**Background**

A firm rents out measuring cells to die-casting foundries. Each cell checks large castings, such as car floors, beside the line. The firm needs a six-axis industrial arm on its own pedestal that carries a blue-light 3D scanner round the casting. Units go from hall to hall, are set up by different crews and get knocked.

**Goals**

- Carry 12 kg, scanner included, at 1.85 m reach.
- Bring the wrist anywhere from 0.3 to 2.1 m above the floor, 1 m out from the arm's upright axis.
- Leave no dead sector round the pedestal.
- Turn every axis at 150°/s or more.
- Return the scanner to a taught view within 0.5 mm. The scan itself is referenced to marks on the fixture.
- Keep 0.5 m free between scanner and casting while measuring, because of the fixture's clamps.
- Know its position after 12 months in store without power.
- Let one person free any axis by hand when the drives are dead.
- Let whatever a crash uses up be changed with the arm in place.

**Constraints**

- 200 units a year.
- Whole unit at most 800 kg, for the firm's forklifts; foot within a 2 m circle. It may be anchored to the floor.
- The arm must also fit the firm's other stands: three M16 on a 500 mm circle at 120°, one of them in front.
- Tool interface to ISO 9409-1-40-4-M6.
- Drives and the safety circuit are in the firm's own cabinet: 400 V three-phase, 3.4 kW mean draw, and 24 V.
- Foundry air with aluminium dust and release-agent mist; the arm sealed to IP54 at least.
- The maker is a mid-sized machine builder with machining, sheet-metal, welding, painting and assembly shops. It has regular suppliers of castings, forgings, mouldings, extrusions, gears, heat treatment, electronics and standard components.

**Design reasoning**

**What the arm has to hold**

The worst static case is the arm stretched level with 12 kg. With estimated masses, the shoulder carries (42 kg × 0.42 m + 47 × 1.0 + 30 × 1.5 + 12 × 2.03) × 9.81 ≈ 1,300 N m. The elbow carries (30 × 0.6 + 12 × 1.13 + 40 × 0.1) × 9.81 ≈ 350 N m. Knocks and dropped axes come on top, so every main axis needs an end stop that can be replaced.

**Reach and height**

1. **Links.** The shoulder lies 150 mm out from axis 1, the lower arm is 900 mm long, and the wrist centre lies 795 mm along and 115 mm above the elbow. Stretched, that is 150 + 900 + 803 = 1,853 mm. A 700 mm lower arm would end at 1.65 m.
2. **Pedestal.** Standing on the floor, with its shoulder at 445 mm, the arm would reach only 1.92 m high at 1 m out. The pedestal lifts the shoulder to 901 mm, which gives 2.38 m. Its 457 mm pipe with a 9.5 mm wall is there for stiffness: at 3.7 kN m it bends by 0.02 mrad, or 0.04 mm at 2 m. The 1,730 mm foot has twelve anchor holes.
3. **Lower arm at the side.** It stands beside the forearm, so that the elbow can swing from +75° to −180°. The price is twist: 89 kg × 9.81 × 0.15 m ≈ 130 N m. It is therefore an iron box with walls of about 9 mm.

**Three strong axes from one motor**

4. **No balancer.** On axis 2, 11.1 N m × 156 × 0.85 gives 1,470 N m against 1,300. A spring balancer would add mass for nothing. At 175°/s the motor turns at 4,550 rpm, and it can do 4,600.
5. **One motor design for axes 1 to 3.** They differ only in gear, cap and brake. Axis 2 has a brake of 20 N m, which holds 3,120 N m at the joint; the others have 12 N m. The elbow's reducer is rated at 412 N m against 350.
6. **Hollow axis 1.** The harness rises through a 58 mm bore and twists over 377 mm of length, 480° a metre at ±180°. A cable loop outside would be the first thing a forklift tears off. The scanner's four leads still run outside, with their slack on the foot plate, and must be guarded there. So far a knock can reach them: the guard's height and place have to be worked out together with the leads' path over the full turn, so that it keeps forklifts off and does not catch the slack.
7. **Stops.** A fixed stop on axis 1 would leave a dead sector, so a 32 mm steel pin hangs on a pivot and swings aside. The drive's peak of 2,000 N m puts 12.1 kN on it, 64 mm below the frame's edge: about 240 MPa in S355. In a harder crash the pin bends. Axes 2 and 3 land flat on polyurethane dampers 2° past their ranges.

**A slim wrist, and what it costs**

8. **Wrist motors at the elbow.** Carrying the motors of axes 5 and 6 in the wrist would put 4 kg × 9.81 × 0.8 m = 31 N m on axis 3, which has about 60 to spare, and would widen the fork. All three sit in the arm housing instead. Gears turn the tube, and two concentric shafts inside it drive the wrist. Turning axis 4 or 5 therefore also turns the later motors, and the control must correct for that.
9. **Play.** Each wrist motor is moved into its mesh before it is tightened, and the bevel gears are lapped and shimmed. The estimate is 2.5 to 4 minutes of arc per wrist axis.
10. **Gear steel.** Apart from the motors' own pinions, the wrist's spur gears are hobbed in 42CrMo4 already tempered to 300 HB, so no later quench distorts them.

**Getting four leads to a scanner that turns**

11. **Hose outside.** Shaft bearings and gears close both ends of the tube, so the scanner's leads run in a hose outside. A loose loop would hang into the view; a spring retractor draws back up to 175 mm.
12. **Clamp on the tilting body.** A bent steel arm holds the hose end there, so that axis 6 winds only four thin leads and not the hose.
13. **Scanner.** Two cameras stand 126 mm either side of the projector, toed in by 12°. Their axes cross 126 / tan 12° = 593 mm in front of the shell. Hoods and barrel take 42 mm of that. All units sit on one plate, screwed down near its middle so that strain in the shell does not bend it.

**Dust, power and a year in store**

14. The arm's covers close on gaskets or sealant, shafts on lip seals or sealed bearings, and cables in split entries and glands. The base has a one-way drain. The scanner's lid and lens hoods are set in sealant. Its projector needs air, and open grilles would let the dust in, so a 5 mm filter mat sits behind each. Two screws free grille and mat from outside; a glued grille would have to be prised out for every clogged mat.
15. A board reads the resolvers and counts turns on a 3.6 V, 2.6 Ah battery. At 0.16 mA that lasts 22 months.
16. Six buttons each free one brake, and a seventh must be held with them. All are sunk 3 mm in a guard.

**Making it, 200 a year**

- Pedestal: laser-cut plate and sawn pipe, welded. Its three seats are faced and tapped afterwards in one set-up.
- Base, frame, lower arm, tube and wrist housing: sand-cast ductile iron, with draft, and 3 mm of stock on most machined faces.
- Arm housing, nose, cable hood, rear cover, wrist side covers, connector box, and scanner shell with its lid: sand-cast aluminium.
- Main motor housings: sawn from a ribbed extrusion, then bored.
- Shafts: turned, with ground seats.
- Motor caps, retractor shells and lens hoods: injection-moulded with 3 mm walls.
- Brackets: laser-cut and bent.
- Bought: reducers, motor windings and magnets, wrist motors, brakes, resolvers, bearings, bevel gears, cameras and projector.

**Assembly and service**

1. Weld, machine and paint the pedestal.
2. Join frame, reducer 1 and base, then bolt them down and add motor 1.
3. Fit reducer 2, cable hood, motor 2, lower arm and dampers.
4. Build the nose with tube and shafts, close it onto the arm housing, and set the wrist motors from the rear.
5. Hoist the upper arm on and add motor 3.
6. Build and shim the wrist on the bench and screw it to the tube.
7. Pull in the harness, then close its clamps, entries and covers.
8. Add retractor, hose and scanner. Zero each axis with gauge pins in reamed 4 mm holes.

With the wrist off the tube, two screws free each bevel pinion with its bearings, so its shims can be changed.

**Check against the brief**

- Reach 1.85 m: met, 1,853 mm.
- 12 kg: missed as a continuous load while the tool lies level. At 0.33 m from the tilt axis it takes 39 of axis 5's 42 N m, and the tilting head with its hose arm about 4 more. At full stroke the retractor pulls about 180 N at 0.29 m, which can add 52 N m. The drive's 100 N m peak leaves 5 N m for acceleration and errors of estimate, and its brake holds only 1.5 × 40 = 60 N m, so the head can sink at a stop: such positions must stay barred until this is mended. The retractor needs a softer spring that still draws the hose back, and axis 5 a stronger motor, brake and gears to hold what remains continuously; their sizes have to be worked out, and may widen the arm housing and the wrist. With the tool level to one side, axis 4 bears the same 43 N m, against 1.3 × 41 = 53 less losses, and the hose's pull as well; its drive has to be worked out too.
- Height: met, 0.3 to 2.38 m at 1 m out. At 0.3 m, axes 2 and 3 stand at 77° and 23°, within their ranges.
- No dead sector: to be tested. The arm itself turns ±180°, but the scanner's outside leads must follow the full turn.
- Speed: met, 175°/s on axes 1 to 3 and at least 360°/s on the wrist, where 2,940 rpm through 41:1 gives 430.
- 0.5 mm return: to be tested. If the play of all wrist axes adds up, it will not hold, and on axis 1 a single minute of arc, usual for such a reducer, is 0.54 mm at full reach. So every view is taught and run with its last approach from the same side on every axis.
- 0.5 m free: met, 551 mm.
- 12 months in store: met by calculation, 22 months from a fresh battery, which must go in before such a store.
- Freeing by hand: met for the brakes. Whether one person can hold two buttons and push the arm as well has to be tested. The buttons work while the cabinet's 24 V is on. Without it, a portable 24 V battery that comes with each arm feeds the brakes through the base's power socket. Its 2 Ah hold the brake of axis 2, at 0.75 A, open for 2.7 hours; it must be kept charged. As the cabinet's plug also carries 400 V, the cabinet must be locked off before that plug is pulled. The arm must be propped first, as a freed axis can drop.
- Crash parts: the dampers of axes 2 and 3 come off with one screw each. The rubber one in the wrist's fork is bonded on and has to be cut away. Whether the stop pin can be tilted out under the frame, once its dowel is drawn, is to be tested, above all with a bent pin. If not, its slot in the frame must be longer.
- Mass: met, 717 kg of 800 by estimate; the guard and the stronger axis 5 must fit into the other 83. Foot: met, 1,730 mm.
- Tool interface: met, four M6 on 40 mm, a 50 mm rim and a 25 mm bore. Other stands: met, three M16 on 500 mm at 120°, one in front. The bottom cover and its drain hang 4.5 mm below the feet, so seats raised by 5 mm or more take the arm as it is. On seats without a 22 mm recess the two guide bushings are left out. For flat stands, three 5 mm steel spacers to go under the feet come with each arm, and M16 × 65 screws to use instead of 60.
- 3.4 kW: to be tested. One main motor alone can give 5.3 kW, so it holds only as a mean over moves and exposures.
- 200 a year: not shown yet. The hours that each arm takes in the shops have to be added up.
- IP54 for the arm: to be tested. The scanner is not yet proved to any class: whether its filter mats keep dust and mist out to IP54, and whether they leave the projector cool enough, has to be tested.

Other weak spots: the hose arm reaches an estimated 345 MPa under a sideways pull, close to its yield of 355, so its 26 × 9.5 mm bar must be made stronger. With axis 4 at an end and axis 5 bent, the hose lies on about 50 mm radius, which it will not stand in every cycle; its path has to be laid out anew. Dampers must be changed after a crash at full speed.

For the buyer: the model that follows does not yet have the stronger axis 5, softer retractor spring or guard for the leads on the foot plate. The brake battery, the foot spacers and their longer screws come loose with each arm and are not drawn in it. We will not release the arm before all of these and the open points above are settled and the scanner's filter mats have been tested.

design.py (build123d, millimetres) builds the pieces and their assembly, and ends with product, the parts list, where each made piece names the folder of its shop programs. Its other words: bodies: what moves as one, the first standing still; joins: how the copies of a body hold; joints: a tree, each at 0 in the pose drawn; holds_by: the pair that keeps a setting, or hand, or load; stops: copies that meet at the end of a range; couples: gears, screws, belts and cables; followers: pushed along until they touch; springs: their two ends; order: each copy with the way it comes from, and how far; show: about six seconds of the product at work; stands: false if it is held, hung or bolted down; mounted: what a wall, door or bench holds; slack: loose by nature, but captive; tube: a soft hose that may be pinched shut; pushed: stays until it is moved on; yearly: how many are made in a year; spec: the ratings, loads, sizes and flows of such a product; drives: what moves each axis; tools: tool points with their payload; harnesses: wires and cables with their ends, holds and runs, cut to length; tolerances: datums, sizes and fits that matter, by piece. Part 1 of 7:

FILE: design.py
"""Six-axis arm, 12 kg at 1.85 m, on its pedestal, with hose retractor and blue-light scanner."""
import math
from bisect import bisect
from functools import cache
from itertools import accumulate

from build123d import *


def polar(radius, angle, centre=(0, 0)):
    return centre[0] + radius * math.cos(math.radians(angle)), centre[1] + radius * math.sin(math.radians(angle))


def ring(diameter, count, first=0, centre=(0, 0)):
    """Places on a bolt circle."""
    return [polar(diameter / 2, first + 360 * k / count, centre) for k in range(count)]


def corners(u, v, centre=(0, 0), r=None):
    """The corners of a rectangle of half sizes u and v, with a radius if one is given."""
    return [(centre[0] + a * u, centre[1] + b * v, *([r] if r else [])) for a, b in ((1, -1), (1, 1), (-1, 1), (-1, -1))]


# ---- Axes
SHOULDER = (150, 445)
LOWER_ARM, ELBOW_RISE, FOREARM, FLANGE_OUT = 900, 115, 795, 85
POSE = (9, 11, 3.3, -35, 29, 8)
RANGES = ((-180, 180), (-95, 155), (-180, 75), (-400, 400), (-120, 120), (-400, 400))

# ---- Shop standards
THIN, SHEET, STOUT, PLATE = 1.52, 3.04, 4.76, 6.35
DRAFT, MOULD_DRAFT, WALL = math.tan(math.radians(1.5)), math.tan(math.radians(1)), 3
STOCK, LEAD_IN, PRESS, SNUG, SLIP = 3, 0.5, 0.03, 0.015, 0.04
LUG_T = 0.8  # a ring terminal under an earth screw
PITCH = {3: 0.5, 4: 0.7, 5: 0.8, 6: 1, 8: 1.25, 10: 1.5, 12: 1.75, 16: 2}
HEAD = {3: 5.5, 4: 7, 5: 8.5, 6: 10, 8: 13, 10: 16, 12: 18, 16: 24}
SOCKET = {3: 2.5, 4: 3, 5: 4, 6: 5, 8: 6, 10: 8, 12: 10, 16: 14}
CLEAR = {3: 3.4, 4: 4.5, 5: 5.5, 6: 6.6, 8: 9, 10: 11, 12: 13.5, 16: 17.5}
SMALL_KEY, MID_KEY, LARGE_KEY = (4, 10, 2.5), (5, 12, 3), (6, 25, 3.5)  # DIN 6885: width, length, depth in the shaft
PLUG_M, PLUG_PITCH, OIL_WAY = 10, 1, 5.5  # screw plugs DIN 906 and DIN 908
GASKET_T, SEAL_DEPTH = 2, 1.6  # nitrile sheet, free and squeezed
FOAM_T, FOAM_SET = 4, 2.7  # closed-cell foam under thin covers, free and squeezed
WAVE_T, RACEWAY = 2, 0.9  # wave springs behind bearings as fitted, which work from 1 to 3, and the groove that takes their thrust

# ---- Pedestal
FOOT_R, FOOT_T, COLUMN_D, COLUMN_WALL, COLUMN_H = 865, 15.88, 457.2, 9.53, 396
TOP_HALF, TOP_T, GUSSET_T, PAD_T, SEAT_OD, SEAT_H, ARM_SHIFT = 260, 19.05, 12.7, 4.76, 44.45, 25, -20
TOP_Z = FOOT_T + COLUMN_H + TOP_T
FEET = ring(500, 3)
PADS = corners(150, 132)

# ---- Base
FOOT_H, DECK_Z, DECK_UNDER, BOX_REAR, BOX_TOP, LID_X = 35, 156, 136, -300, 188, -245
BOTTOM_SCREWS = [(x, side * y) for side in (1, -1) for x, y in (*[polar(198, a) for a in (20, 60, 100, 135)], (-265, 129), (-295, 48))]
SILL_X, BOTTOM_DRAIN, BOTTOM_DRAIN_D = -283, (-60, 60), 8
FOOT_TIP, FOOT_POCKET_HALF, FOOT_POCKETS = 278, 24, {0: 222, 120: 204, 240: 204}  # each foot's angle, and the back of its pocket
FOOT_HOLES = [polar(266, foot + side * 3.5) for foot in FOOT_POCKETS for side in (1, -1)]  # hold the casting on the mill
LID_SCREWS, LID_REBATE = corners(42, 112, (LID_X, 0)) + ring(98, 2, 0, (LID_X, 0)), corners(43.5, 104.5, (LID_X, 0), 16)
BOX_MID = (0, 97)
BOX_SCREWS = corners(111, 54, BOX_MID)
POWER_SOCKET, SIGNAL_SOCKET, PLUG_END = (-40, 100), (60, 100), -440
POWER_BODY, SIGNAL_BODY = (42.5, 17.5, 6), (11.3, 11.3, 11.3)
POWER_SCREWS, SIGNAL_SCREWS = corners(51.5, 16, POWER_SOCKET), corners(14.15, 14.15, SIGNAL_SOCKET)  # size 16 B housing, 103 x 32; M23 with a 35 flange, 28.3 square
SMB_HOLES, BRAKE_BOARD_HOLES = corners(30, 80), corners(23, 80) + [(23, 0), (-23, 0)]
BUTTONS = [*[(12, -62.5 + 25 * k) for k in range(6)], (-14, 60)]  # one for each brake, and one that must be held with it
GUARD_SCREWS = [(-10, -60), (-10, 30)]
BATTERY, BATTERY_SCREWS, BOX_FLOOR = (52, 56), [(0, -22), (0, 22)], BOX_REAR - 62  # in the connector box
BASE_EARTH, BOX_EARTH = (40, 44), (-40, 58)
EARTH_BAR, EARTH_BAR_T = (POWER_SOCKET[0], 140), 9
EARTH_BAR_SCREWS = ring(72, 2, 0, EARTH_BAR)
BASE_CLAMP_Z, POST_FOOT = 59, [(40, -22), (40, 22)]
OIL_WAY_1, DRAIN_1_Y, DRAIN_1_Z = polar(68, 100), 145, 144
CLAMP_HALF, CLAMP_LONG, CLAMP_T, ENTRY_T = 28.5, 35, 24, 17
TRUNK_BORES, BRANCH_BORES = ((-9, 12), (9, 12.4)), ((-15, 17.4), (1, 10.4), (16, 13.8))  # place and size: power, resolvers, scanner
ENTRY_BORES = {"Hood": ((-8, 22), (13, 11.6)), "Elbow": ((-9, 16), (9, 9.6))}

# ---- Reducers: flange diameter, its two faces, spigot diameter, length, output diameter, bore
# They are sized to the hubs, near their catalogue sizes; the bolt circles must be checked against the supplier's drawing
REDUCER = {1: (250, 22, 44, 199, 72, 170, 71), 2: (244, 12, 32, 204, 67, 176, 40), 3: (159, 12, 29, 130, 64, 112, 36)}
CASE_SCREWS = {1: (10, ring(228, 14, 360 / 28)), 2: (10, ring(226, 12, 15)), 3: (6, ring(145, 16, 11.25))}
OUTPUT_SCREWS = {1: (12, ring(136, 9)), 2: (10, [polar(76, 22.5 * k) for k in range(16) if k not in (2, 6)]), 3: (10, ring(88, 9, 30))}
OUTPUT_PILOT = {1: 100, 2: 110, 3: 60}
MAIN_RATIO, HOLLOW_RATIO, CENTRE_TEETH, PINION_TEETH = {2: 156, 3: 126}, 35.75, 95, 35

# ---- Main motors, measured from the flange face
MOTOR_HALF, MOTOR_NOTCH, MOTOR_BORE, HOUSING_FROM, HOUSING_TO, SHIELD_TO, CAP_TO = 58, 40.5, 100, 16, 190, 204, 290
MOTOR_SCREWS, TIE_SCREWS, CAP_SCREWS = ring(138, 4, 45), ring(114, 4, 28), ring(118, 4, 57)
STACK_FROM, STACK_TO, STATOR_BORE, ROTOR_D, EXTRUDED_BORE = 35, 140, 72, 70.6, 96  # what is left of the extruded bore stops the stator
BRAKE_SCREWS, LEAD_HOLE, BRAKE_LEAD_HOLE, MOTOR_EARTH = ring(68, 3, 20), (0, -45), (0, 45), (-18, -34)
BRAKE_D = {1: 78, 2: 94, 3: 78}
RESOLVER_Z, RESOLVER_FLANGE, CLEAT_T, CLEAT_SCREWS = 200, 205, 2, ring(60, 3, 60)
BLOCK_X, BLOCK_HALF, BLOCK_TOP, BLOCK_SOCKETS = 35.5, 26, SHIELD_TO + 14, {"power": -18, "brake": 0, "resolver": 11.5}
BLOCK_SCREWS = [(BLOCK_X, -7), (BLOCK_X, 22)]
MOTOR_KEY_AT = -32
BRAKE_SEAT, BRAKE_KEY, BRAKE_KEY_AT = 24, (8, 18, 4, 7), 166  # DIN 6885: width, length, depth in the shaft, height
CAP_FROM, CAP_HOLE_D, CAP_HOLE_Z = SHIELD_TO + SEAL_DEPTH, 25.4, 262
GLAND_BORES, GLAND_L = ((-3.5, 8.8), (5.5, 3.9)), 27  # place and size: power, resolver

# ---- Frame
MOTOR_1, MOTOR_1_Z, MOTOR_2_Y, HUB_2_Y = (-130, 0), 290, 32, -92
FRAME_SEAT, FRAME_TOP, CENTRE_GEAR_Z, CENTRE_BEARING_Z = DECK_Z + REDUCER[1][2], 278, (240, 260), 250
LOWER_BEARING_Z, CABLE_TUBE_TOP = DECK_Z + 60, FRAME_TOP + 6
STOP_X, STOP_PIVOT_Z = 165, 245
FRAME_CLAMP, REAR_CLAMP = (-15, -131, 236), (-211, 0, 255)
# The neck between turntable and shoulder drum: height, half length, its two sides, fullness, middle
NECK_ROWS = [(212, 92, -62, 88, 2.6, 108), (245, 96, -64, 92, 2.6, 114), (275, 94, -60, 76, 2.8, 133), (305, 98, -57, 50, 3.2, 147), (345, 107, -56, 31, 4, 154), (385, 113, -55, 23, 5, 156), (430, 116, -54, 20, 5, 154)]
NECK_ROOM = [(282, 66, -42, 46, 2.8, 139), (305, 80, -42, 33, 3.2, 147), (330, 87, -38, 19, 3.6, 152), (350, 90, -22, 12, 4, 154), (400, 80, -18, 4, 4, 152)]
HOOD_OUTLINE = [(-44, CABLE_TUBE_TOP, 4), (40, CABLE_TUBE_TOP, 4), (40, 355, 30), (15, 405, 30), (15, 466, 12), (-66, 466, 24), (-66, 334, 12), (-44, 312, 12)]
HOOD_FLOOR, HOOD_FOOT_X, HOOD_FOOT_TOP, HOOD_FACE, HOOD_WINDOW = CABLE_TUBE_TOP + FOAM_SET, -19, FRAME_TOP + 14, 62, (-25, 446)
HOOD_SCREWS = corners(9, 63, (HOOD_FOOT_X, 8))
FRAME_PLUGS = [polar(73, a, SHOULDER) for a in (0, 100)]
DECK_PLUG = [(-48, 78)]  # fills axis 1
DRAIN_2, DRAIN_2_Y = [(140, 292)], 68

# ---- Lower arm: along it, half width, inner and outer face, fullness
ARM_PARTING, HUB_3_Y, HUB_2_SEAT, HUB_3_SEAT = 126, -104, -112, -124
ARM_ROWS = [(-64, 64, 104, 148, 4), (22, 79, 102, 160, 5), (65, 83, 100, 180, 6), (135, 83, 99, 195, 6), (200, 81, 100, 196, 6),
            (500, 70, 106, 191, 6), (760, 62, 108, 185, 6), (835, 61, 108, 172, 5), (890, 62, 109, 152, 4), (962, 62, 110, 146, 4)]
ARM_ROOM = [(44, 66, 114, 160, 4), (100, 72, 114, 178, 5), (150, 73, 109, 186, 6), (200, 72, 109, 187, 6),
            (500, 61, 115, 182, 6), (760, 53, 117, 176, 5.5), (820, 50, 122, 165, 4), (880, 46, 123, 148, 4)]
ARM_BOSSES = [(side * x, z) for x, z in ((54, 195), (54, 398), (50, 625)) for side in (1, -1)]
ARM_CLAMPS = [(0, -197, 125), (0, -194, 465), (10, -187, 760)]
ARM_DRAINS = [(0, 222), (0, 385), (0, 562), (0, 640)]  # they also hold the casting on the mill
DAMPER_X, DAMPER_AT = 88, (-ARM_PARTING, 135)
DAMPER_T, DAMPER_PLATE, OVERRUN = 25, 3, 2  # a damper lands flat on the frame's lug 2 degrees past the range, and has 17 mm, 7 degrees, above its screw
FRONT_PAD = [(68, 230, 3), (84, 234, 4), (88, 292, 5), (68, 296, 3)]
ARM_PLUGS = [(-147, 0, -38), (-149, 0, LOWER_ARM)]
OUTPUT_OIL_WAY = {1: OIL_WAY_1, 2: (0, -ARM_PLUGS[0][2]), 3: (0, 0)}
ARM_EARTH, ARM_EARTH_Y = ARM_BOSSES[0], -199

# ---- Arm housing, measured from axis 3
HOUSING_REAR, LEDGE_X, PLATE_T, NOSE_X, MOTOR_3_Y, SADDLE_Y, SADDLE_TOP = -85, 85, 12, 146, -10, 98, 250
NOSE_SCREWS = [(-78, 214), (78, 214), (84, 140), (77, -35), (-54, -37), (-58, 35)]
NOSE_DOWELS, NOSE_PLUGS = [(85, 170), (-58, 5)], [(-15, 208), (10, -10)]
COVER_SCREWS = [(-79, 215), (79, 215), (80, -63), (-52, -58)]
SADDLE_SCREWS = [(-55, 192), (-55, 122), (106, 200)]
ELBOW_SCREWS, ELBOW_FOOT_Z, ELBOW_CLAMP = [(112, -41), (112, -13)], -70, (222, -66, -15)
CABLE_SLOT, SLOT_HALF, SLOT_FACE, NOSE_FACE = (68, 48), (12, 22), -77, 183
COVER_3_FACE, COVER_3_FOAM, COVER_3_GAP = 95, 6, 4  # thicker foam, as the cover seats on the motor's far end
# The lug on the flank carries a damper for each end of axis 3; the lower arm lands flat on it, as far past the range as on axis 2
STOP_3_Y, STOP_3_REACH, STOP_3_BACK, STOP_3_ROOT, ARM_FLANK = -123, 95, 165, -68, 63.5
DAMPER_3_HALF, DAMPER_3_T, STOP_3_THREAD = (15, 25), 20, 19
STOP_3_TIP, STOP_3_ENDS = STOP_3_Y - DAMPER_3_HALF[0], ((RANGES[2][1] + OVERRUN, 1), (RANGES[2][0] - OVERRUN, -1))
OIL_3_Y, FILL_3_Z, DRAIN_3_Z = -31.5, 42, -79
PLATE_OUTLINE = [(-84.5, 105, 8), (-28, 88, 8), (0, 25, 8), (72, 25, 8), (72, 190, 8), (57, 218, 8), (-55, 218, 8), (-84.5, 192, 8)]
PLATE_WINDOW = [(y, z, 7.5) for y, z in ((-79.5, 123), (2, 123), (2, 73), (66, 73), (66, 137), (50, 137), (50, 202), (-15, 202), (-15, 187), (-79.5, 187))]
PLATE_DOWELS = [(-45, 108), (59, 188)]
PLATE_SCREWS = [(-70, 111), (-15, 95), (8, 38), (63, 38), (58, 160), (-40, 205)]

# ---- Wrist trains: module, pinion teeth, wheel teeth
REAR = {5: (1, 14, 112), 6: (1, 14, 100)}
FIRST_4, FINAL_4, FRONT_56, BEVEL, MITRE = (1, 14, 96), (1.5, 14, 84), (1.5, 30, 30), (1.5, 12, 60), (2.5, 18, 18)
# The wrist's spur teeth are hobbed to size in bar that is bought quenched and tempered, so that no quench moves them, as the shop grinds no teeth
# Thinning of each tooth, in modules on spur gears and in mm on bevel gears. A spur mesh has 0.03 module of play, and its centres are placed to 0.05 or closer.
# A lapped bevel mesh has 0.01, set by its shims. That makes 3, 2.5 and 4 minutes of arc on axes 4, 5 and 6.
SHIFT, BACKLASH, BEVEL_BACKLASH = 0.3, 0.015, 0.005
QUENCHED_BACKLASH = 0.05  # the case-hardened pinion of axis 1, whose play the reducer divides by 36
MOTOR_FLOAT = 0.3  # once its wheel is in, each wrist motor is moved this far at most to its least play, and screwed tight through the rear opening
MOTOR_RING, MOTOR_RING_Z = (45, 2.5), 4  # an O-ring under the end of its spigot seals wherever it stands
LAY_ANGLE, MOTOR_ANGLES = -62, {4: 90, 5: 140, 6: 72}
GEAR_X, GEAR_W = {4: 99, 6: 114, 5: 129}, 12
LAY_BEARINGS, LAY_BEARING_W, BONDED_SEAT = (89, 174), 8, 12 - 0.025


def centres(pair):
    return pair[0] * (pair[1] + pair[2]) / 2


LAY = polar(centres(FINAL_4), LAY_ANGLE, (0, ELBOW_RISE))
WRIST_MOTORS = {4: polar(centres(FIRST_4), MOTOR_ANGLES[4], LAY), **{n: polar(centres(REAR[n]), MOTOR_ANGLES[n], (0, ELBOW_RISE)) for n in (5, 6)}}
WRIST_MOTOR_SCREWS = [s for at in WRIST_MOTORS.values() for s in ring(70, 4, 45, at)]
WRIST_MOTOR_L = 150
NOSE_BOSS, NOSE_BOSS_END = polar(78, LAY_ANGLE, (0, ELBOW_RISE)), 272  # takes the calibration tool

# ---- Tube and wrist
TUBE_REAR, TUBE_FRONT, TUBE_BEARINGS = 180, 640, (181, 254)
WRIST_REAR, LAY_Y, CHEEK_Y, CHEEK_FLOOR, TILT_HALF, TILT_FRONT, CAP_FRONT = TUBE_FRONT - FOREARM, centres(FRONT_56), 66, 39, 28, 41, 70
TILT_R, CAP_R, CAP_NOSE_R, CAP_SHOULDER, CAP_SCREW_SEAT, TILT_PLUG, COVER_REAR = 46, 36.5, 29, 54, 55, (0, 0), -105
OUTER_BORE = 14.288  # as the tube is bought
OUTER_SEAT, INNER_SEAT, JOURNAL = 23, 10, 12 - 0.045  # gear seats of the two long shafts, and the inner one's journals, whose bushes close under the pressed gears
SHIM_T, SMALL_ANGULAR, LARGE_ANGULAR = 0.5, (15, 35, 11), (25, 47, 12)  # bearings 7202 and 7005
PINION_BEARINGS, CROSS_BEARINGS, FLANGE_BEARINGS, TILT_BEARING = (56, 99.7), (32, 43), (32, 48), 31.5  # from the wrist centre
PINION_STACK, GEAR_ROOM_X = PINION_BEARINGS[1] + SMALL_ANGULAR[2], -111  # with its rear shim the stack stands proud, so that its retainer clamps it
MITRE_HUB, WHEEL_6_HUB = (17.2, 31.5), (54.5, 70.5)
WHEEL_SCREWS, TRUNNION_SCREWS, TRUNNION_DOWELS = ring(64, 6, 30), ring(33, 6, 30), ring(33, 2, 120)
WRIST_SCREWS, WRIST_DOWELS = corners(38, 44), [(0, 48), (12, -48)]
SIDE_SCREWS = [(53, 0), (-42, 35), (-42, -35), (-92, 28), (-92, -28)]
RETAINER_PCD = 57  # the screws' heads lie outside the wrist gear, so that a pinion comes out with its bearings and gear
PINION_RETAINER_SCREWS, TILT_RETAINER_SCREWS = ring(RETAINER_PCD, 2, 90), ring(70, 5)
FORK_DAMPER_X, FORK_DAMPER_Z, FORK_DAMPER_HALF, FORK_DAMPER_T = -82, 52, 44, 10
TILT_SCREWS = corners(17, 26)
FLANGE_PCD = 40  # ISO 9409-1-40-4-M6
FLANGE_SCREWS, FLANGE_PIN = ring(FLANGE_PCD, 4, 45), [(0, FLANGE_PCD / 2)]

# ---- Calibration: with an axis at zero, gauge pins in its two reamed holes lie in one plane. Axis, level and place of each hole
SYNC_D, SYNC_DEEP = 4, 5
SYNC_HOLES = {"base": [("X", 213, (0, 160))], "frame": [("X", 206, (0, 228)), ("X", SHOULDER[0] + 127.5, (-50, SHOULDER[1]))],
              "lower_arm": [("X", 96.5, (-102, 0)), ("Z", LOWER_ARM + 64.5, (0, -112))], "arm_housing": [("-Y", -97.5, (0, ELBOW_RISE))],
              "nose": [("Z", ELBOW_RISE + 71, (278, 0))], "tube": [("Z", 68, (291.5, 0))], "wrist_housing": [("Z", 56, (0, -36))],
              "tilt_body": [("Z", TILT_R, (0, -20))], "tilt_cap": [("-Y", -CAP_R, (0, 48))], "tool_flange": [("-Y", -25, (0, 75.5))]}

# ---- Retractor
TRAY_Z, HOSE_Z, HOSE_Y, RETURN_Y, HOSE_D = 345, 392, -45, 139, 35
TRAY_TOP = TRAY_Z + SHEET
TUBE_FROM, TUBE_TO, OUTLET_TO, BAY_REAR, BAY_FRONT, MOUTH_TO = -30, 195, 238, -246, 50, 78
GUIDE_R, COLLAR_R, BAY_SIDE, BAY_HALF, BAY_ROUND, CAP_HALF = 36.5, 43, 40, 40, 24, 50
STROKE = 175  # what the hose draws with axis 4 at an end of its range
SEAT_D, SEAT_L, SEAT_POCKET, SOCKET_POCKET, POCKET_D, GRIP_D, GRIP_L = 66, 20, 4, 28, 54, 44, 12
POSTS_X, TRAY_TIE, RAIL_ENDS, RAIL_HALF, INLET_X = (-25, 85), (140, 12), (-90, 172), 15, BAY_FRONT - 12
POST_HOLES = [(20, -45), (20, 60)]
RAIL_BOSSES = [(x, HOSE_Y + side * RAIL_HALF) for x in RAIL_ENDS for side in (1, -1)]
FLOOR_SCREWS, FLOOR_WELL = corners(27, 32, (-15, 48)), TRAY_TOP - HOSE_Z + WALL  # inside the hose's loop, where it never runs
LUG_OUT, LUG_HALF = 12, 11
# Lugs on the seam: the place on the wall, and the way they point
SCREW_LUGS = [((-190, HOSE_Y - BAY_SIDE), -90), ((15, HOSE_Y - GUIDE_R), -90), ((212, HOSE_Y - COLLAR_R), -90), ((BAY_REAR, HOSE_Y + 60), 180), ((BAY_FRONT, 50), 0)]
CLIP_LUGS = [((95, HOSE_Y + GUIDE_R), 90), ((150, HOSE_Y + GUIDE_R), 90), ((212, HOSE_Y + COLLAR_R), 90), *[((x, RETURN_Y + BAY_SIDE), 90) for x in (-135, 10)]]
SHELL_SCREWS, SHELL_CLIPS = [polar(6.5, way, spot) for spot, way in SCREW_LUGS], [polar(LUG_OUT, way, spot) for spot, way in CLIP_LUGS]

# ---- Scanner, measured from the tool flange; it looks along -z
SCAN_FROM, SCAN_RIM, SCAN_TO, SCAN_FRONT, SCAN_REAR, SCAN_END, LEDGE, OPTICS_X = 226, 302, 316, -92, 100, 185, 261, 236
SCAN_OUTLINE = [(SCAN_END, SCAN_FRONT, 10), (SCAN_END, 22, 14), (105, SCAN_REAR, 14), (-105, SCAN_REAR, 14), (-SCAN_END, 22, 14), (-SCAN_END, SCAN_FRONT, 10)]
SCAN_SCREWS = [(side * y, z) for y, z in ((177, -84), (176, 20), (108, 86), (60, -85)) for side in (1, -1)]
SCAN_SOCKETS, SOCKET_D, PLUG_BAY = [(y, 77) for y in (-60, -20, 20, 60)], 16, (0, SCAN_REAR - 12)
SUPPLY_SOCKET = SCAN_SOCKETS[1]
DATA_SOCKETS = [s for s in SCAN_SOCKETS if s != SUPPLY_SOCKET]
GRILLE, GRILLE_HALF, GRILLE_SEAT, SLOT_PITCH = (SCAN_FROM + 41, -32), (30, 42), SCAN_END - 1, 6.4
AIR_HALF, GRILLE_SCREWS, MAT_T = (26, 34), [(0, -38), (0, 38)], 5  # the opening behind each grille, and the filter mat that fills it
LENS_X, LENS_Y, TOE_IN, CAMERA_BACK = OPTICS_X + PLATE + 22, 126, 12, 75
HOOD_HOLES, HOOD_SEAT, HOOD_LENGTHS = [(-21, -34), (21, 34)], -18, (27, 42)
WINDOW_D, BARREL_L, CONTROLLER_Z = 52, 42, 34
ADAPTER_SCREWS, OPTICS_SCREWS = ring(72, 4, 45), corners(50, 25, (0, -30))
HUB_D, HUB_FACE, STEM_D, STEM_FOOT, STEM_HEAD, STEM_SCREWS = 76, 34, 52, 42, SCAN_FROM - 11, ring(64, 4)
REAR_PANEL, INDICATORS, PANEL_Z = (LEDGE + 29, 8), [(LEDGE + 17 + 8 * k, -84) for k in range(3)], SCAN_REAR + 0.3

# ---- Hose clamp, measured from the wrist centre. Its arm stands on the tilt cap, so that axis 6 winds only the four thin leads
HOSE_END, HOSE_LEAN = (234, -115, 166), 34  # its mouth leans outward, so that the hose passes outside the fork
HOSE_CLAMP_L, HOSE_CLAMP_D, HOSE_FOOT, INSERT_D, CLAMP_GAP, CLAMP_LUG = 55, 70, 42, 58, 1, 10
HOSE_ARM_T, HOSE_ARM_X, HOSE_ARM_Y, HOSE_ARM_HALF = 9.53, CAP_FRONT + 5, -58, 13  # on its spacers it clears the fork at both ends of axis 5
HOSE_ARM_ROOT = 5  # the radius on which its bar leaves the ring
CLAMP_LUGS, CLAMP_FOOT_SCREWS = ring(78, 2), ring(31, 2, 90)
RING_D, RING_L, STEM_TIE = 60, 46, 125

BASE = Pos(ARM_SHIFT, 0, TOP_Z + SEAT_H)
FRAME = BASE * Rot(0, 0, POSE[0])
ARM = FRAME * Pos(SHOULDER[0], 0, SHOULDER[1]) * Rot(0, POSE[1], 0)
ELBOW = ARM * Pos(0, 0, LOWER_ARM) * Rot(0, POSE[2], 0)
LINE = ELBOW * Pos(0, 0, ELBOW_RISE)
TUBE = LINE * Rot(POSE[3], 0, 0)
WRIST = TUBE * Pos(FOREARM, 0, 0)
TILT = WRIST * Rot(0, POSE[4], 0)
TOOL = TILT * Pos(FLANGE_OUT, 0, 0) * Rot(POSE[5], 0, 0)
FLOOR = Pos(0, 0, 0)

# ======== Features. An axis is "X", "Y" or "Z"; places across it are (y, z), (x, z) and (x, y).
CUT, CENTRE = Mode.SUBTRACT, [(0, 0)]


def point(axis, level, u=0, v=0):
    return Vector({"X": (level, u, v), "Y": (u, level, v), "Z": (u, v, level)}[axis[-1]])


def along(axis, level, u=0, v=0, spin=0):
    """A place whose z runs along the axis ("-Y": against it)."""
    return Plane(point(axis, level, u, v), point(axis, 0, 1), point(axis, -1 if axis[0] == "-" else 1)).location * Rot(0, 0, spin)


def across(axis, level):
    return Plane(point(axis, level), point(axis, 0, 1), point(axis, -1 if axis == "Y" else 1))


def outline(points, inset=0):
    """A face through corners (u, v) or (u, v, radius), moved inward by inset."""
    at = [Vector(p[0], p[1]) for p in points]
    hand = math.copysign(1, sum(a.cross(b).Z for a, b in zip(at, at[1:] + at[:1])))
    bends = []
    for k, p in enumerate(points):
        a, b = (at[k] - at[k - 1]).normalized(), (at[(k + 1) % len(at)] - at[k]).normalized()
        turn = math.atan2(a.cross(b).Z, a.dot(b))
        corner = at[k] + Vector(0, 0, hand).cross(a + b) * (inset / (1 + a.dot(b)))
        r = max(p[2] - inset * math.copysign(1, turn * hand), min(p[2], 2)) if len(p) > 2 else 0
        leg = r * math.tan(abs(turn) / 2)
        bends.append((corner - a * leg, corner + (b - a).normalized() * (r / math.cos(turn / 2) - r), corner + b * leg) if r else (corner,))
    edges = []
    for bend, following in zip(bends, bends[1:] + bends[:1]):
        if len(bend) > 1:
            edges.append(Edge.make_three_point_arc(*bend))
        if (following[0] - bend[-1]).length > 1e-6:
            edges.append(Edge.make_line(bend[-1], following[0]))
    return Face(Wire(edges))


def prism(axis, shape, a, b, mode=Mode.ADD):
    """Extrudes corners or a sketch from level a to level b."""
    extrude(across(axis, a) * (outline(shape) if isinstance(shape, list) else shape), abs(b - a), dir=point(axis, b - a).normalized(), mode=mode)


def drafted(axis, points, levels, mode=Mode.ADD, smooth=False):
    """Lofts an outline through (level, inset) or (level, inset, other corners)."""
    add(Solid.make_loft([(across(axis, s[0]) * outline(s[2] if len(s) > 2 else points, s[1])).outer_wire() for s in levels], ruled=not smooth), mode=mode)


def crowned(root, top, radius):
    """Levels that rise with draft from root, and turn in to the top on a radius."""
    way, lean = math.copysign(1, top - root), (abs(top - root) - radius) * DRAFT
    return [(root, 0), *[(top - way * (radius - rise), lean + radius - reach) for reach, rise in (polar(radius, angle) for angle in range(0, 91, 15))]]


def swung(points, angle):
    """Corners turned about the origin."""
    return [(*polar(math.hypot(u, v), angle + math.degrees(math.atan2(v, u))), *r) for u, v, *r in points]


def parted(a, parting, b, edge=0):
    """Levels with draft both ways from a parting, and eased edges at the ends."""
    ends = [[(end - math.copysign(back * edge, end - parting), abs(end - parting) * DRAFT + inset * edge) for back, inset in ([(1, 0), (0.3, 0.3), (0, 1)] if edge else [(0, 0)])]
            if end != parting else [] for end in (a, b)]
    return ends[0][::-1] + [(parting, 0)] + ends[1]


def spun(axis, profile, spots=CENTRE, mode=Mode.ADD):
    """Revolves (radius, level) or (radius, level, fillet) about the axis at each spot."""
    solid = revolve(Plane.XZ * outline(profile), Axis.Z, mode=Mode.PRIVATE)
    with Locations(*[along(axis, 0, *s) for s in spots]):
        add(solid, mode=mode)


def boss(axis, d, a, b, spots=CENTRE, mode=Mode.ADD):
    """A cast boss, d across at its top b, with draft down to a."""
    spun(axis, [(0, a), (d / 2 + 2 * DRAFT * abs(b - a), a), (d / 2, b, 2), (0, b)], spots, mode)


def tapered(axis, d, a, b, spots=CENTRE, mode=Mode.ADD):
    """A moulded post or well, d across at its tip b, with draft back to a."""
    spun(axis, [(0, a), (d / 2 + 0.6 * MOULD_DRAFT * abs(b - a), a), (d / 2, b), (0, b)], spots, mode)


def bore(axis, d, a, b, spots=CENTRE, lead=0):
    """A flat-bottomed bore from its mouth a to b."""
    mouth = [(d / 2 + lead, a), (d / 2, a + math.copysign(lead, b - a))] if lead else [(d / 2, a)]
    spun(axis, [(0, a), *mouth, (d / 2, b), (0, b)], spots, CUT)


def blind(axis, d, drill, spare, a, b, spots):
    way = math.copysign(1, b - a)
    spun(axis, [(0, a), (d / 2, a), (d / 2, b), (drill / 2, b), (drill / 2, b + way * spare), (0, b + way * (spare + drill / 2 * math.tan(math.radians(20))))], spots, CUT)


def tapped(axis, m, a, b, spots=CENTRE):
    """Blind threads from a to b; the tap drill runs three pitches further."""
    blind(axis, m, round(m - PITCH[m] + 0.01, 1), 3 * PITCH[m], a, b, spots)


def reamed(axis, d, a, b, spots):
    blind(axis, d, d - 0.2, 1.5, a, b, spots)


def oil_port(axis, a, b, spots):
    """A plug's thread at a, its tap drill run on into the oil at b."""
    blind(axis, PLUG_M, PLUG_M - PLUG_PITCH, abs(b - a) - 10, a, a + math.copysign(10, b - a), spots)


def sync_holes(piece):
    for axis, level, spot in SYNC_HOLES[piece]:
        out = -1 if axis[0] == "-" else 1
        spun(axis[-1], [(r, level - out * deep) for r, deep in ((0, -2), (SYNC_D / 2, -2), (SYNC_D / 2, SYNC_DEEP), (0, SYNC_DEEP + 0.3 * SYNC_D))], [spot], CUT)


def counterbored(axis, m, top, seat, end, spots):
    bore(axis, CLEAR[m], seat, end, spots)
    bore(axis, HEAD[m] + (2 if m > 6 else 1 if m > 4 else 1.5), top, seat, spots)


def scalloped(axis, m, top, seat, end, spots, centre=(0, 0)):
    """Screw seats that open to the outside, away from a centre."""
    r = (HEAD[m] + (2 if m > 6 else 1.5)) / 2
    bore(axis, CLEAR[m], seat, end, spots)
    for u, v in spots:
        notch = swung([(-r, -r, r), (30, -r), (30, r), (-r, r, r)], math.degrees(math.atan2(v - centre[1], u - centre[0])))
        prism(axis, [(u + a, v + b, *rest) for a, b, *rest in notch], top, seat, CUT)


def turned(start, outer, inner=None, edge=LEAD_IN):
    """A turned body along z from start: outer and inner steps (diameter, up to z), outside corners chamfered."""
    def steps(rows):
        return [(d / 2, z) for (d, to), since in zip(rows, [start] + [r[1] for r in rows]) for z in (since, to)]
    at = [Vector(p) for p in steps(outer) + steps(inner or [(0, outer[-1][1])])[::-1]]
    profile = []
    for k, p in enumerate(at):
        a, b = p - at[k - 1], at[(k + 1) % len(at)] - p
        broken = edge and p.X > 0 and a.cross(b).Z > 0 and min(a.length, b.length) > 2.5 * edge
        profile += [p - a.normalized() * edge, p + b.normalized() * edge] if broken else [p]
    spun("Z", [(p.X, p.Y) for p in profile])


def keyseat(d, levels, key=SMALL_KEY):
    for z in levels:
        prism("X", corners(key[0] / 2, key[1] / 2, (0, z), key[0] / 2), d / 2 - key[2], d / 2 + 1, CUT)


def keyway_top(d, key=SMALL_KEY):
    height = key[3] if len(key) > 3 else key[0]
    return d / 2 + height - key[2] + 0.3


def keyway(d, a, b, key=SMALL_KEY):
    top = keyway_top(d, key)
    prism("Z", corners(top / 2, key[0] / 2, (top / 2, 0)), a, b, CUT)


def folded(axis, line, t, a, b):
    """Sheet of thickness t, to the left of a line of square bends with an inner radius of t."""
    at = [Vector(p) for p in line]
    ways = [(q - p).normalized() for p, q in zip(at, at[1:])]
    near, far = [], []
    for k, p in enumerate(at):
        u, v = ways[max(k - 1, 0)], ways[min(k, len(ways) - 1)]
        q, turn = p + Vector(0, 0, t).cross(u + v) / (1 + u.dot(v)), round(u.cross(v).Z)
        near.append((p.X, p.Y, 2 * t if turn > 0 else t) if turn else (p.X, p.Y))
        far.append((q.X, q.Y, t if turn > 0 else 2 * t) if turn else (q.X, q.Y))
    prism(axis, near + far[::-1], a, b)


def half_tooth(module, teeth, shift, r, backlash):
    """Half the angle, in degrees, that a 20 degree involute tooth takes at radius r."""
    pressure = math.radians(20)
    roll = math.acos(min(module * teeth / 2 * math.cos(pressure) / r, 1))
    return math.degrees((math.pi / 2 + 2 * shift * math.tan(pressure) - backlash / module) / teeth + math.tan(pressure) - pressure - math.tan(roll) + roll)


def tip_d(module, teeth, shift=0):
    return module * (teeth + 2 + 2 * shift)


def spur_teeth(module, teeth, shift, a, b, backlash=BACKLASH):
    """Cuts the gaps of a spur gear from z = a to b; a tooth points along +x."""
    root, tip = module * (teeth / 2 - 1.25 + shift), tip_d(module, teeth, shift) / 2 + 0.05
    foot = max(root, module * teeth / 2 * math.cos(math.radians(20)))
    radii = [foot + (tip - foot) * k for k in (0, 0.4, 1)]
    edges = []
    for k in range(teeth):
        def flank(r, side, k=k):
            return polar(r, 360 * k / teeth + side * half_tooth(module, teeth, shift, r, backlash * module))
        for side in (-1, 1):
            edges.append(Edge.make_three_point_arc(*[flank(r, side) for r in radii]))
            if foot > root:
                edges.append(Edge.make_line(flank(root, side), flank(foot, side)))
        edges += [Edge.make_line(flank(tip, -1), flank(tip, 1)), Edge.make_line(flank(root, 1), flank(root, -1, k + 1))]
    prism("Z", Face(Wire.make_circle(tip + 1), [Wire(edges)]), a, b, CUT)


def bevel_gear(module, teeth, mate, width, shift, hub):
    """A straight bevel gear about z, its cone's apex at the origin; hub closes the section from heel to toe."""
    cone, reach = math.atan2(teeth, mate), module * math.hypot(teeth, mate) / 2
    toe, virtual = 1 - width / reach, teeth / math.cos(cone)
    low, high = module * (shift - 1.25), module * (shift + 1)

    def heel(h, scale=1):
        return scale * (reach * math.sin(cone) + h * math.cos(cone)), scale * (reach * math.cos(cone) - h * math.sin(cone))

    def flank(h, side):
        r, z = heel(h)
        half = half_tooth(module, virtual, shift, module * virtual / 2 + h, BEVEL_BACKLASH) / math.cos(cone)
        p = Vector(*polar(r, side * (180 / teeth - half)), z)
        return p * (reach / p.dot(Vector(math.sin(cone), 0, math.cos(cone))))
    spun("Z", [heel(low - 0.5, toe), heel(high, toe), heel(high), heel(low - 0.5), *hub])
    heights = [low + (high + 0.1 - low) * k / 4 for k in range(5)]
    rim = [flank(h, 1) for h in heights] + [flank(h, -1) for h in heights[::-1]]
    rim.insert(5, Vector(heel(high + 1)[0], 0, heel(high + 1)[1]))
    gap = Solid.make_loft([Wire.make_polygon([p * scale for p in rim]) for scale in (toe - 0.03, 1.02)], ruled=True)
    with PolarLocations(0, teeth, 180 / teeth):
        add(gap, mode=CUT)


def section(x, half, z0, z1, n, mid, slope):
    """A cast section across x: n is its fullness, and both halves lean in from the parting at mid."""
    edges = []
    for high in (z1 - mid, z0 - mid):
        lean = min(slope * abs(high), 0.6 * half)
        turns = [k * math.pi / 400 for k in range(401)]
        rise = [abs(math.sin(t)) ** (2 / n) if 0 < k < 400 else 0 for k, t in enumerate(turns)]
        fine = [(x, (half - lean * r) * math.copysign(abs(math.cos(t)) ** (2 / n), math.cos(t)), mid + high * r) for t, r in zip(turns, rise)]
        run = [0, *accumulate(math.dist(a, b) for a, b in zip(fine, fine[1:]))]
        spots = [(bisect(run, s := run[-1] * k / 16) - 1, s) for k in range(1, 16)]
        between = [Vector(fine[i]) + (Vector(fine[i + 1]) - Vector(fine[i])) * ((s - run[i]) / (run[i + 1] - run[i])) for i, s in spots]
        ways = [Vector(0, -lean, way * high).normalized() * (run[-1] / 16) for way in (1, -1)]
        edges.append(Edge.make_spline([Vector(fine[0]), *between, Vector(fine[-1])], ways, parameters=list(range(17)), scale=False))
    return Wire(edges)


def barrel(row, depth, about, mid):
    """Rows that close an end over depth, round about "y" or "z"."""
    x, half, z0, z1, n = row
    rows = []
    for f in (0.12, 0.2, 0.3, 0.4, 0.5, 0.6, 0.7, 0.8, 0.87, 0.93, 0.97, 0.99, 1):
        fy, fz = (1, f) if about == "y" else (f, 1 - (1 - f) ** 4 * 1.3)
        rows.append((x + depth * (1 - math.sqrt(1 - f * f)), half * fy, mid + (z0 - mid) * fz, mid + (z1 - mid) * fz, n))
    return rows


def flowing(rows, mid=0, start=None, end=None, at=Plane.XY, count=24, mode=Mode.ADD):
    """A smooth cast body along x through rows (x, half width, z0, z1, fullness), lofted at even steps. A sixth size moves a row along y."""
    rows = (barrel(rows[0], *start, mid) if start else rows[:1]) + rows[1:-1] + (barrel(rows[-1], -end[0], end[1], mid)[::-1] if end else rows[-1:])
    steps = [math.hypot(b[0] - a[0], max(abs(v - u) for u, v in zip(a[1:4], b[1:4]))) for a, b in zip(rows, rows[1:])]
    rates = [[(v - u) / h for u, v in zip(a, b)] for a, b, h in zip(rows, rows[1:], steps)]
    slopes = [rates[0], *([2 * p * q / (p + q) if p * q > 0 else 0 for p, q in zip(a, b)] for a, b in zip(rates, rates[1:])), rates[-1]]
    even = []
    for i in range(count):
        s, k = i * sum(steps) / (count - 1), 0
        while k < len(steps) - 1 and s > steps[k]:
            s, k = s - steps[k], k + 1
        t, h = s / steps[k], steps[k]
        even.append([(1 + 2 * t) * (1 - t) ** 2 * a + t * (1 - t) ** 2 * h * p + t * t * (3 - 2 * t) * b + t * t * (t - 1) * h * q
                     for a, b, p, q in zip(rows[k], rows[k + 1], slopes[k], slopes[k + 1])])
    near = [(even[max(k - 1, 0)], even[min(k + 1, count - 1)]) for k in range(count)]
    steep = [min(math.hypot(1, (abs(b[1] - a[1]) + abs(sum(b[5:]) - sum(a[5:]))) / (b[0] - a[0])), 4) for a, b in near]
    add(Solid.make_loft([at * Pos(0, sum(r[5:])) * section(*r[:5], mid, 1.5 * DRAFT * s) for r, s in zip(even, steep)]), mode=mode)


def end_draft(x, way):
    """Drafts a cast end face both ways from the parting at z = 0."""
    back = x - way * 80 * DRAFT
    prism("Y", [(x, 0), (back, 80), (x + way * 10, 80), (x + way * 10, -80), (back, -80)], -100, 100, CUT)


# ======== Pedestal
@cache
def make_foot_plate():
    with BuildPart() as part:  # two halves, as the laser's table is 1500 wide
        with BuildSketch():
            Circle(FOOT_R)
            Rectangle(2 * FOOT_R, FOOT_R, align=(Align.CENTER, Align.MAX), mode=CUT)
            Circle(100, mode=CUT)
            with PolarLocations(FOOT_R, 2, 45, 180):
                RectangleRounded(110, 90, 10, mode=CUT)
            with PolarLocations(760, 6, 15, 180):
                Circle(14, mode=CUT)
            with PolarLocations(800, 3, 30, 180):
                Circle(9, mode=CUT)
        extrude(amount=FOOT_T)
    return part.part


def make_column():
    with BuildPart() as part:
        turned(0, [(COLUMN_D, COLUMN_H)], [(COLUMN_D - 2 * COLUMN_WALL, COLUMN_H)], 0)
    return part.part


@cache
def make_gusset():
    with BuildPart() as part:
        root = COLUMN_D / 2
        prism("Z", [(root + 15, 0), (615, 0), (615, 40), (335, COLUMN_H), (root + 15, COLUMN_H), (root, COLUMN_H - 15), (root, 15)], 0, GUSSET_T)
    return part.part


def make_top_plate():
    with BuildPart() as part:
        with BuildSketch() as plan:
            Rectangle(2 * TOP_HALF, 2 * TOP_HALF)
            chamfer(plan.vertices(), 30)
            Circle(90, mode=CUT)
            with Locations(*[(x + ARM_SHIFT, y) for x, y in FEET]):
                Circle(10, mode=CUT)  # the seats' taps run out here
        extrude(amount=TOP_T)
    return part.part


@cache
def make_spare_pad():
    with BuildPart() as part:
        with BuildSketch() as plan:
            Rectangle(136, 104)
            chamfer(plan.vertices(), 22)
            with GridLocations(50, 44, 2, 2):
                Circle(7, mode=CUT)
        extrude(amount=PAD_T)
    return part.part


@cache
def make_foot_seat():
    with BuildPart() as part:  # all seats are faced, bored and tapped in one set-up, once welded to the top plate
        turned(0, [(SEAT_OD, SEAT_H)], [(16, SEAT_H)], 0)
        bore("Z", 22, SEAT_H, SEAT_H - 4, lead=LEAD_IN)
    return part.part


def front_seat_blank(height):
    with BuildPart() as blank:  # its hollow back clears the base's bottom cover
        prism("Z", [(x - FEET[0][0], y, r) for x, y, r in ((192, -84, 4), (FOOT_TIP, -36, 12), (FOOT_TIP, 36, 12), (192, 84, 4), (214, 0, 200))], 0, height)
    return blank.part


def make_front_seat():
    with BuildPart() as part:  # faced and tapped with the two rear seats
        add(front_seat_blank(SEAT_H))
        bore("Z", 16, SEAT_H, 0)
    return part.part


@cache
def make_guide_bushing():
    with BuildPart() as part:
        turned(-3.5, [(22 - SLIP, 11.5)], [(17, 11.5)])
    return part.part


# ======== Base
def foot_plan(tip, half, root, r):
    return [(120, -root, 8), (tip, -half, r), (tip, half, r), (120, root, 8)]


@cache
def base_skin():
    with BuildPart() as skin:
        spun("Z", [(0, -STOCK), (204, -STOCK), (201, 102, 16), (135, 145, 20), (94, 149, 4), (91, DECK_Z + STOCK), (0, DECK_Z + STOCK)])
        for angle in FOOT_POCKETS:  # each foot sweeps up into the drum, and its pocket leaves a web on both sides of the screw
            plans = [(-STOCK, FOOT_TIP, 30, 112, 22), (FOOT_H + STOCK, FOOT_TIP - 1.5, 29, 110, 22), (58, 246, 37, 102, 18), (84, 220, 40, 92, 16), (112, 194, 40, 80, 14), (126, 160, 40, 62, 12)]
            drafted("Z", None, [(z, 0, swung(foot_plan(*plan), angle)) for z, *plan in plans])
        drafted("Z", corners(36, 36, (203, 0), 10), [(20, 0), (165, 0, corners(13, 28, (199, 0), 8)), (177, 2, corners(13, 28, (199, 0), 8))])  # calibration lug
        for angle, back in FOOT_POCKETS.items():
            pocket = swung(corners(50, FOOT_POCKET_HALF, (back + 50, 0), FOOT_POCKET_HALF - 4), angle)
            drafted("Z", pocket, [(FOOT_H + STOCK - 1, 3), (FOOT_H + STOCK + 3, 0), (140, -3.5)], CUT)
        drafted("Z", corners(100, 131, (-198, 0), 14), parted(-STOCK, -STOCK, 122, 8))
        drafted("Z", corners(60, 134, (LID_X - 0.5, 0), 16), parted(-STOCK, -STOCK, BOX_TOP + STOCK))
        drafted("Z", corners(24, 7, (-176, 0), 4), parted(110, 110, 162, 2))  # axis 1 stop
        drafted("Z", corners(32, 13, (-170, 0), 5), parted(110, 110, 145, 3))
        drafted("Z", corners(12, 32, (OIL_WAY_1[0], DRAIN_1_Y - 31.5), 4), parted(125, 125, 155, 3))  # oil drain
    return skin.part


@cache
def base_room():
    with BuildPart() as room:
        spun("Z", [(0, -10), (186, -10), (184, 97, 14), (128, DECK_UNDER - STOCK, 10), (30, DECK_UNDER - STOCK, 4), (28, 165), (0, 165)])
        drafted("Z", corners(85, 115, (-200, 0), 14), parted(-10, -10, 108, 6))
        drafted("Z", corners(45, 117, (LID_X, 0), 16), parted(-10, -10, 170, 6))
        drafted("Z", corners(35, 96, (LID_X, 0), 10), parted(160, 160, 200))
        drafted("X", corners(97, 44, BOX_MID, 14), parted(-275, -315, -315))
        prism("Y", [(-295, -12), (SILL_X - 0.3, -12), (SILL_X + 0.3, 14, 6), (-295, 40)], -130, 130, CUT)
    return room.part


def base_rim(out):
    """The base's lower opening, moved outward by out."""
    with BuildSketch() as plan:
        Circle(186 + out)
        with Locations((SILL_X + 100, 0)):
            RectangleRounded(200 + 2 * out, 234 + 2 * out, 8 + out)
    return plan.sketch

def make_base():
    with BuildPart() as part:
        add(base_skin())
        add(base_room(), mode=CUT)
        prism("Z", corners(350, 300), 0, -10, CUT)
        bore("Z", 200, 170, DECK_Z)
        bore("Z", OUTPUT_PILOT[1], DECK_Z, DECK_Z - 5, lead=LEAD_IN)
        counterbored("Z", OUTPUT_SCREWS[1][0], 120, DECK_UNDER, DECK_Z, OUTPUT_SCREWS[1][1])
        bore("Z", 33, 70, FOOT_H, FEET)
        bore("Z", CLEAR[16], FOOT_H, 0, FEET)
        bore("Z", 22, 0, 12, FEET[1:2], LEAD_IN)
        prism("Z", corners(11, 13, FEET[2], 11), 0, 12, CUT)  # the second guide bushing has a slot
        bore("Z", CLEAR[6], FOOT_H + STOCK, 0, FOOT_HOLES)
        tapped("Z", 5, 0, 10, BOTTOM_SCREWS)
        prism("Z", base_rim(7), 0, FOAM_SET, CUT)
        prism("Z", corners(80, 150, (LID_X, 0)), BOX_TOP, 200, CUT)
        prism("Z", LID_REBATE, BOX_TOP, BOX_TOP - FOAM_SET, CUT)
        tapped("Z", 5, BOX_TOP, BOX_TOP - 10, LID_SCREWS)
        prism("X", corners(150, 120, BOX_MID), BOX_REAR, -320, CUT)
        tapped("X", 6, BOX_REAR, BOX_REAR + 10, BOX_SCREWS)
        bore("X", 5, BOX_REAR, BOX_REAR + 20, [BASE_EARTH])
        bore("Z", OIL_WAY, DECK_Z, DRAIN_1_Z, [OIL_WAY_1])
        oil_port("Y", DRAIN_1_Y + 1, OIL_WAY_1[1] - 4, [(OIL_WAY_1[0], DRAIN_1_Z)])
        sync_holes("base")
    return part.part


def make_bottom_cover():
    with BuildPart() as part:
        with BuildSketch():
            add(base_rim(17))
            with Locations(BOTTOM_DRAIN):
                Circle(BOTTOM_DRAIN_D / 2, mode=CUT)
            with Locations(*BOTTOM_SCREWS, *POST_FOOT):
                Circle(CLEAR[5] / 2, mode=CUT)
            with Locations(*[(LID_X + x, y) for x, y in SMB_HOLES]):
                Circle(CLEAR[3] / 2, mode=CUT)
        extrude(amount=THIN)
    return part.part


def make_bottom_gasket():
    with BuildPart() as part:  # lies in a rebate, so that the cover seats on iron
        prism("Z", base_rim(6.5), 0, FOAM_T)
        prism("Z", base_rim(0.5), 0, FOAM_T, CUT)
    return part.part


def make_lid_gasket():
    with BuildPart() as part:  # lies in a rebate, so that the lid seats on iron
        prism("Z", outline(LID_REBATE, 0.5), 0, FOAM_T)
        prism("Z", outline(LID_REBATE, 7.5), 0, FOAM_T, CUT)
    return part.part


def make_base_lid():
    with BuildPart() as part:
        prism("Z", corners(55, 125, (LID_X, 0), 12), 0, SHEET)
        bore("Z", CLEAR[5], 0, SHEET, LID_SCREWS)
        bore("Z", CLEAR[3], 0, SHEET, [(LID_X + x, y) for x, y in BRAKE_BOARD_HOLES])
        bore("Z", 11, 0, SHEET, [(LID_X + x, y) for x, y in BUTTONS])
        bore("Z", 5, 0, SHEET, [(LID_X + x, y) for x, y in GUARD_SCREWS])
    return part.part


def make_button_guard():
    with BuildPart() as part:  # the brake buttons lie 3 below its face, where only a fingertip reaches them
        prism("Z", corners(34, 91, r=8), 0, PLATE)
        bore("Z", 16, 0, PLATE, BUTTONS)
        bore("Z", 7, 0, PLATE, BRAKE_BOARD_HOLES)
        bore("Z", CLEAR[5], 0, PLATE, GUARD_SCREWS)
    return part.part


def make_cable_post():
    with BuildPart() as part:  # holds the harness upright on axis 1; its threads face the rear opening
        x = CLAMP_T / 2
        folded("Y", [(x, BASE_CLAMP_Z + 11), (x, 0), (POST_FOOT[0][0] + 12, 0)], STOUT, -CLAMP_LONG - 3, CLAMP_LONG + 3)
        bore("Z", 5, 0, STOUT, POST_FOOT)
        bore("X", 5, x, x + STOUT, ring(2 * CLAMP_HALF, 2, 0, (0, BASE_CLAMP_Z)))
    return part.part


BOX_OUTLINE = corners(125, 68, BOX_MID, 12)
BOX_ROOM = [(side * y, BOX_MID[1] + side * z, 6) for side in (1, -1) for y, z in ((100, -62), (100, -42), (119, -42), (119, 42), (100, 42), (100, 62))]


@cache
def connector_box_skin():
    with BuildPart() as skin:
        drafted("X", BOX_OUTLINE, parted(BOX_REAR - 70 - STOCK, BOX_REAR + STOCK, BOX_REAR + STOCK))
        drafted("X", corners(112, 7, (0, 166), 4), parted(BOX_REAR - 88, BOX_REAR + STOCK, BOX_REAR + STOCK))  # drip guard
        drafted("X", corners(124, 20, (0, 28), 4), parted(BOX_REAR - 7, BOX_REAR + STOCK, BOX_REAR + STOCK))  # apron
    return skin.part


@cache
def connector_box_room():
    with BuildPart() as room:
        drafted("X", BOX_ROOM, parted(BOX_FLOOR, BOX_REAR + 6, BOX_REAR + 6, 3))
    return room.part


def make_connector_box():
    with BuildPart() as part:
        add(connector_box_skin())
        add(connector_box_room(), mode=CUT)
        prism("X", corners(140, 95, BOX_MID), BOX_REAR - SEAL_DEPTH, BOX_REAR + 10, CUT)
        prism("X", corners(140, 70, (0, 90)), BOX_REAR - 70, BOX_REAR - 80, CUT)
        counterbored("X", 6, BOX_REAR - 75, BOX_REAR - 42, BOX_REAR, BOX_SCREWS)
        prism("X", corners(43, 18, POWER_SOCKET, 5), BOX_REAR - 75, BOX_REAR - 55, CUT)
        bore("X", 23, BOX_REAR - 75, BOX_REAR - 55, [SIGNAL_SOCKET])
        bore("X", 4, BOX_REAR - 75, BOX_REAR - 55, POWER_SCREWS + SIGNAL_SCREWS + EARTH_BAR_SCREWS)
        bore("X", CLEAR[3], BOX_REAR - 75, BOX_FLOOR, [(BATTERY[0] + y, BATTERY[1]) for _, y in BATTERY_SCREWS])
        bore("X", 23, BOX_FLOOR, BOX_FLOOR - 1.5, [BOX_EARTH])
        bore("X", 5, BOX_FLOOR, BOX_REAR - 75, [BOX_EARTH])
    return part.part


def make_box_gasket():
    with BuildPart() as part:  # squeezed by 20%
        prism("Z", BOX_OUTLINE, 0, GASKET_T)
        prism("Z", BOX_ROOM, 0, GASKET_T, CUT)
        bore("Z", CLEAR[6], 0, GASKET_T, BOX_SCREWS)
    return part.part


def bare_board(half_x, half_y, holes):
    with BuildPart() as part:
        prism("Z", corners(half_x, half_y, r=3), 0, 1.6)
        bore("Z", 3.2, 0, 1.6, holes)
    return part.part


def make_resolver_board():
    return bare_board(35, 85, SMB_HOLES)


def make_brake_board():
    return bare_board(28, 85, BRAKE_BOARD_HOLES)


# ======== Frame
def damper_lug(back):
    """A wedge whose two faces lie flat against the dampers of axis 2, one at each end of the travel; back: how far from the axis it ends."""
    rear, front, face = RANGES[1][0] - OVERRUN, RANGES[1][1] + OVERRUN, DAMPER_X + DAMPER_T + DAMPER_AT[0] * DRAFT

    def corner(angle, along_arm):
        return *polar(math.copysign(face, angle), -angle, polar(along_arm, 90 - angle, SHOULDER)), 7
    end = DAMPER_AT[1] + 8
    return [(*polar(back, 270 - (rear + front) / 2, SHOULDER), 30), corner(front, end), corner(front, -face / math.tan(math.radians(front - rear) / 2)), corner(rear, end)]


NECK_PLANE = Plane((0, 0, 0), (0, 0, 1), (0, 1, 0))
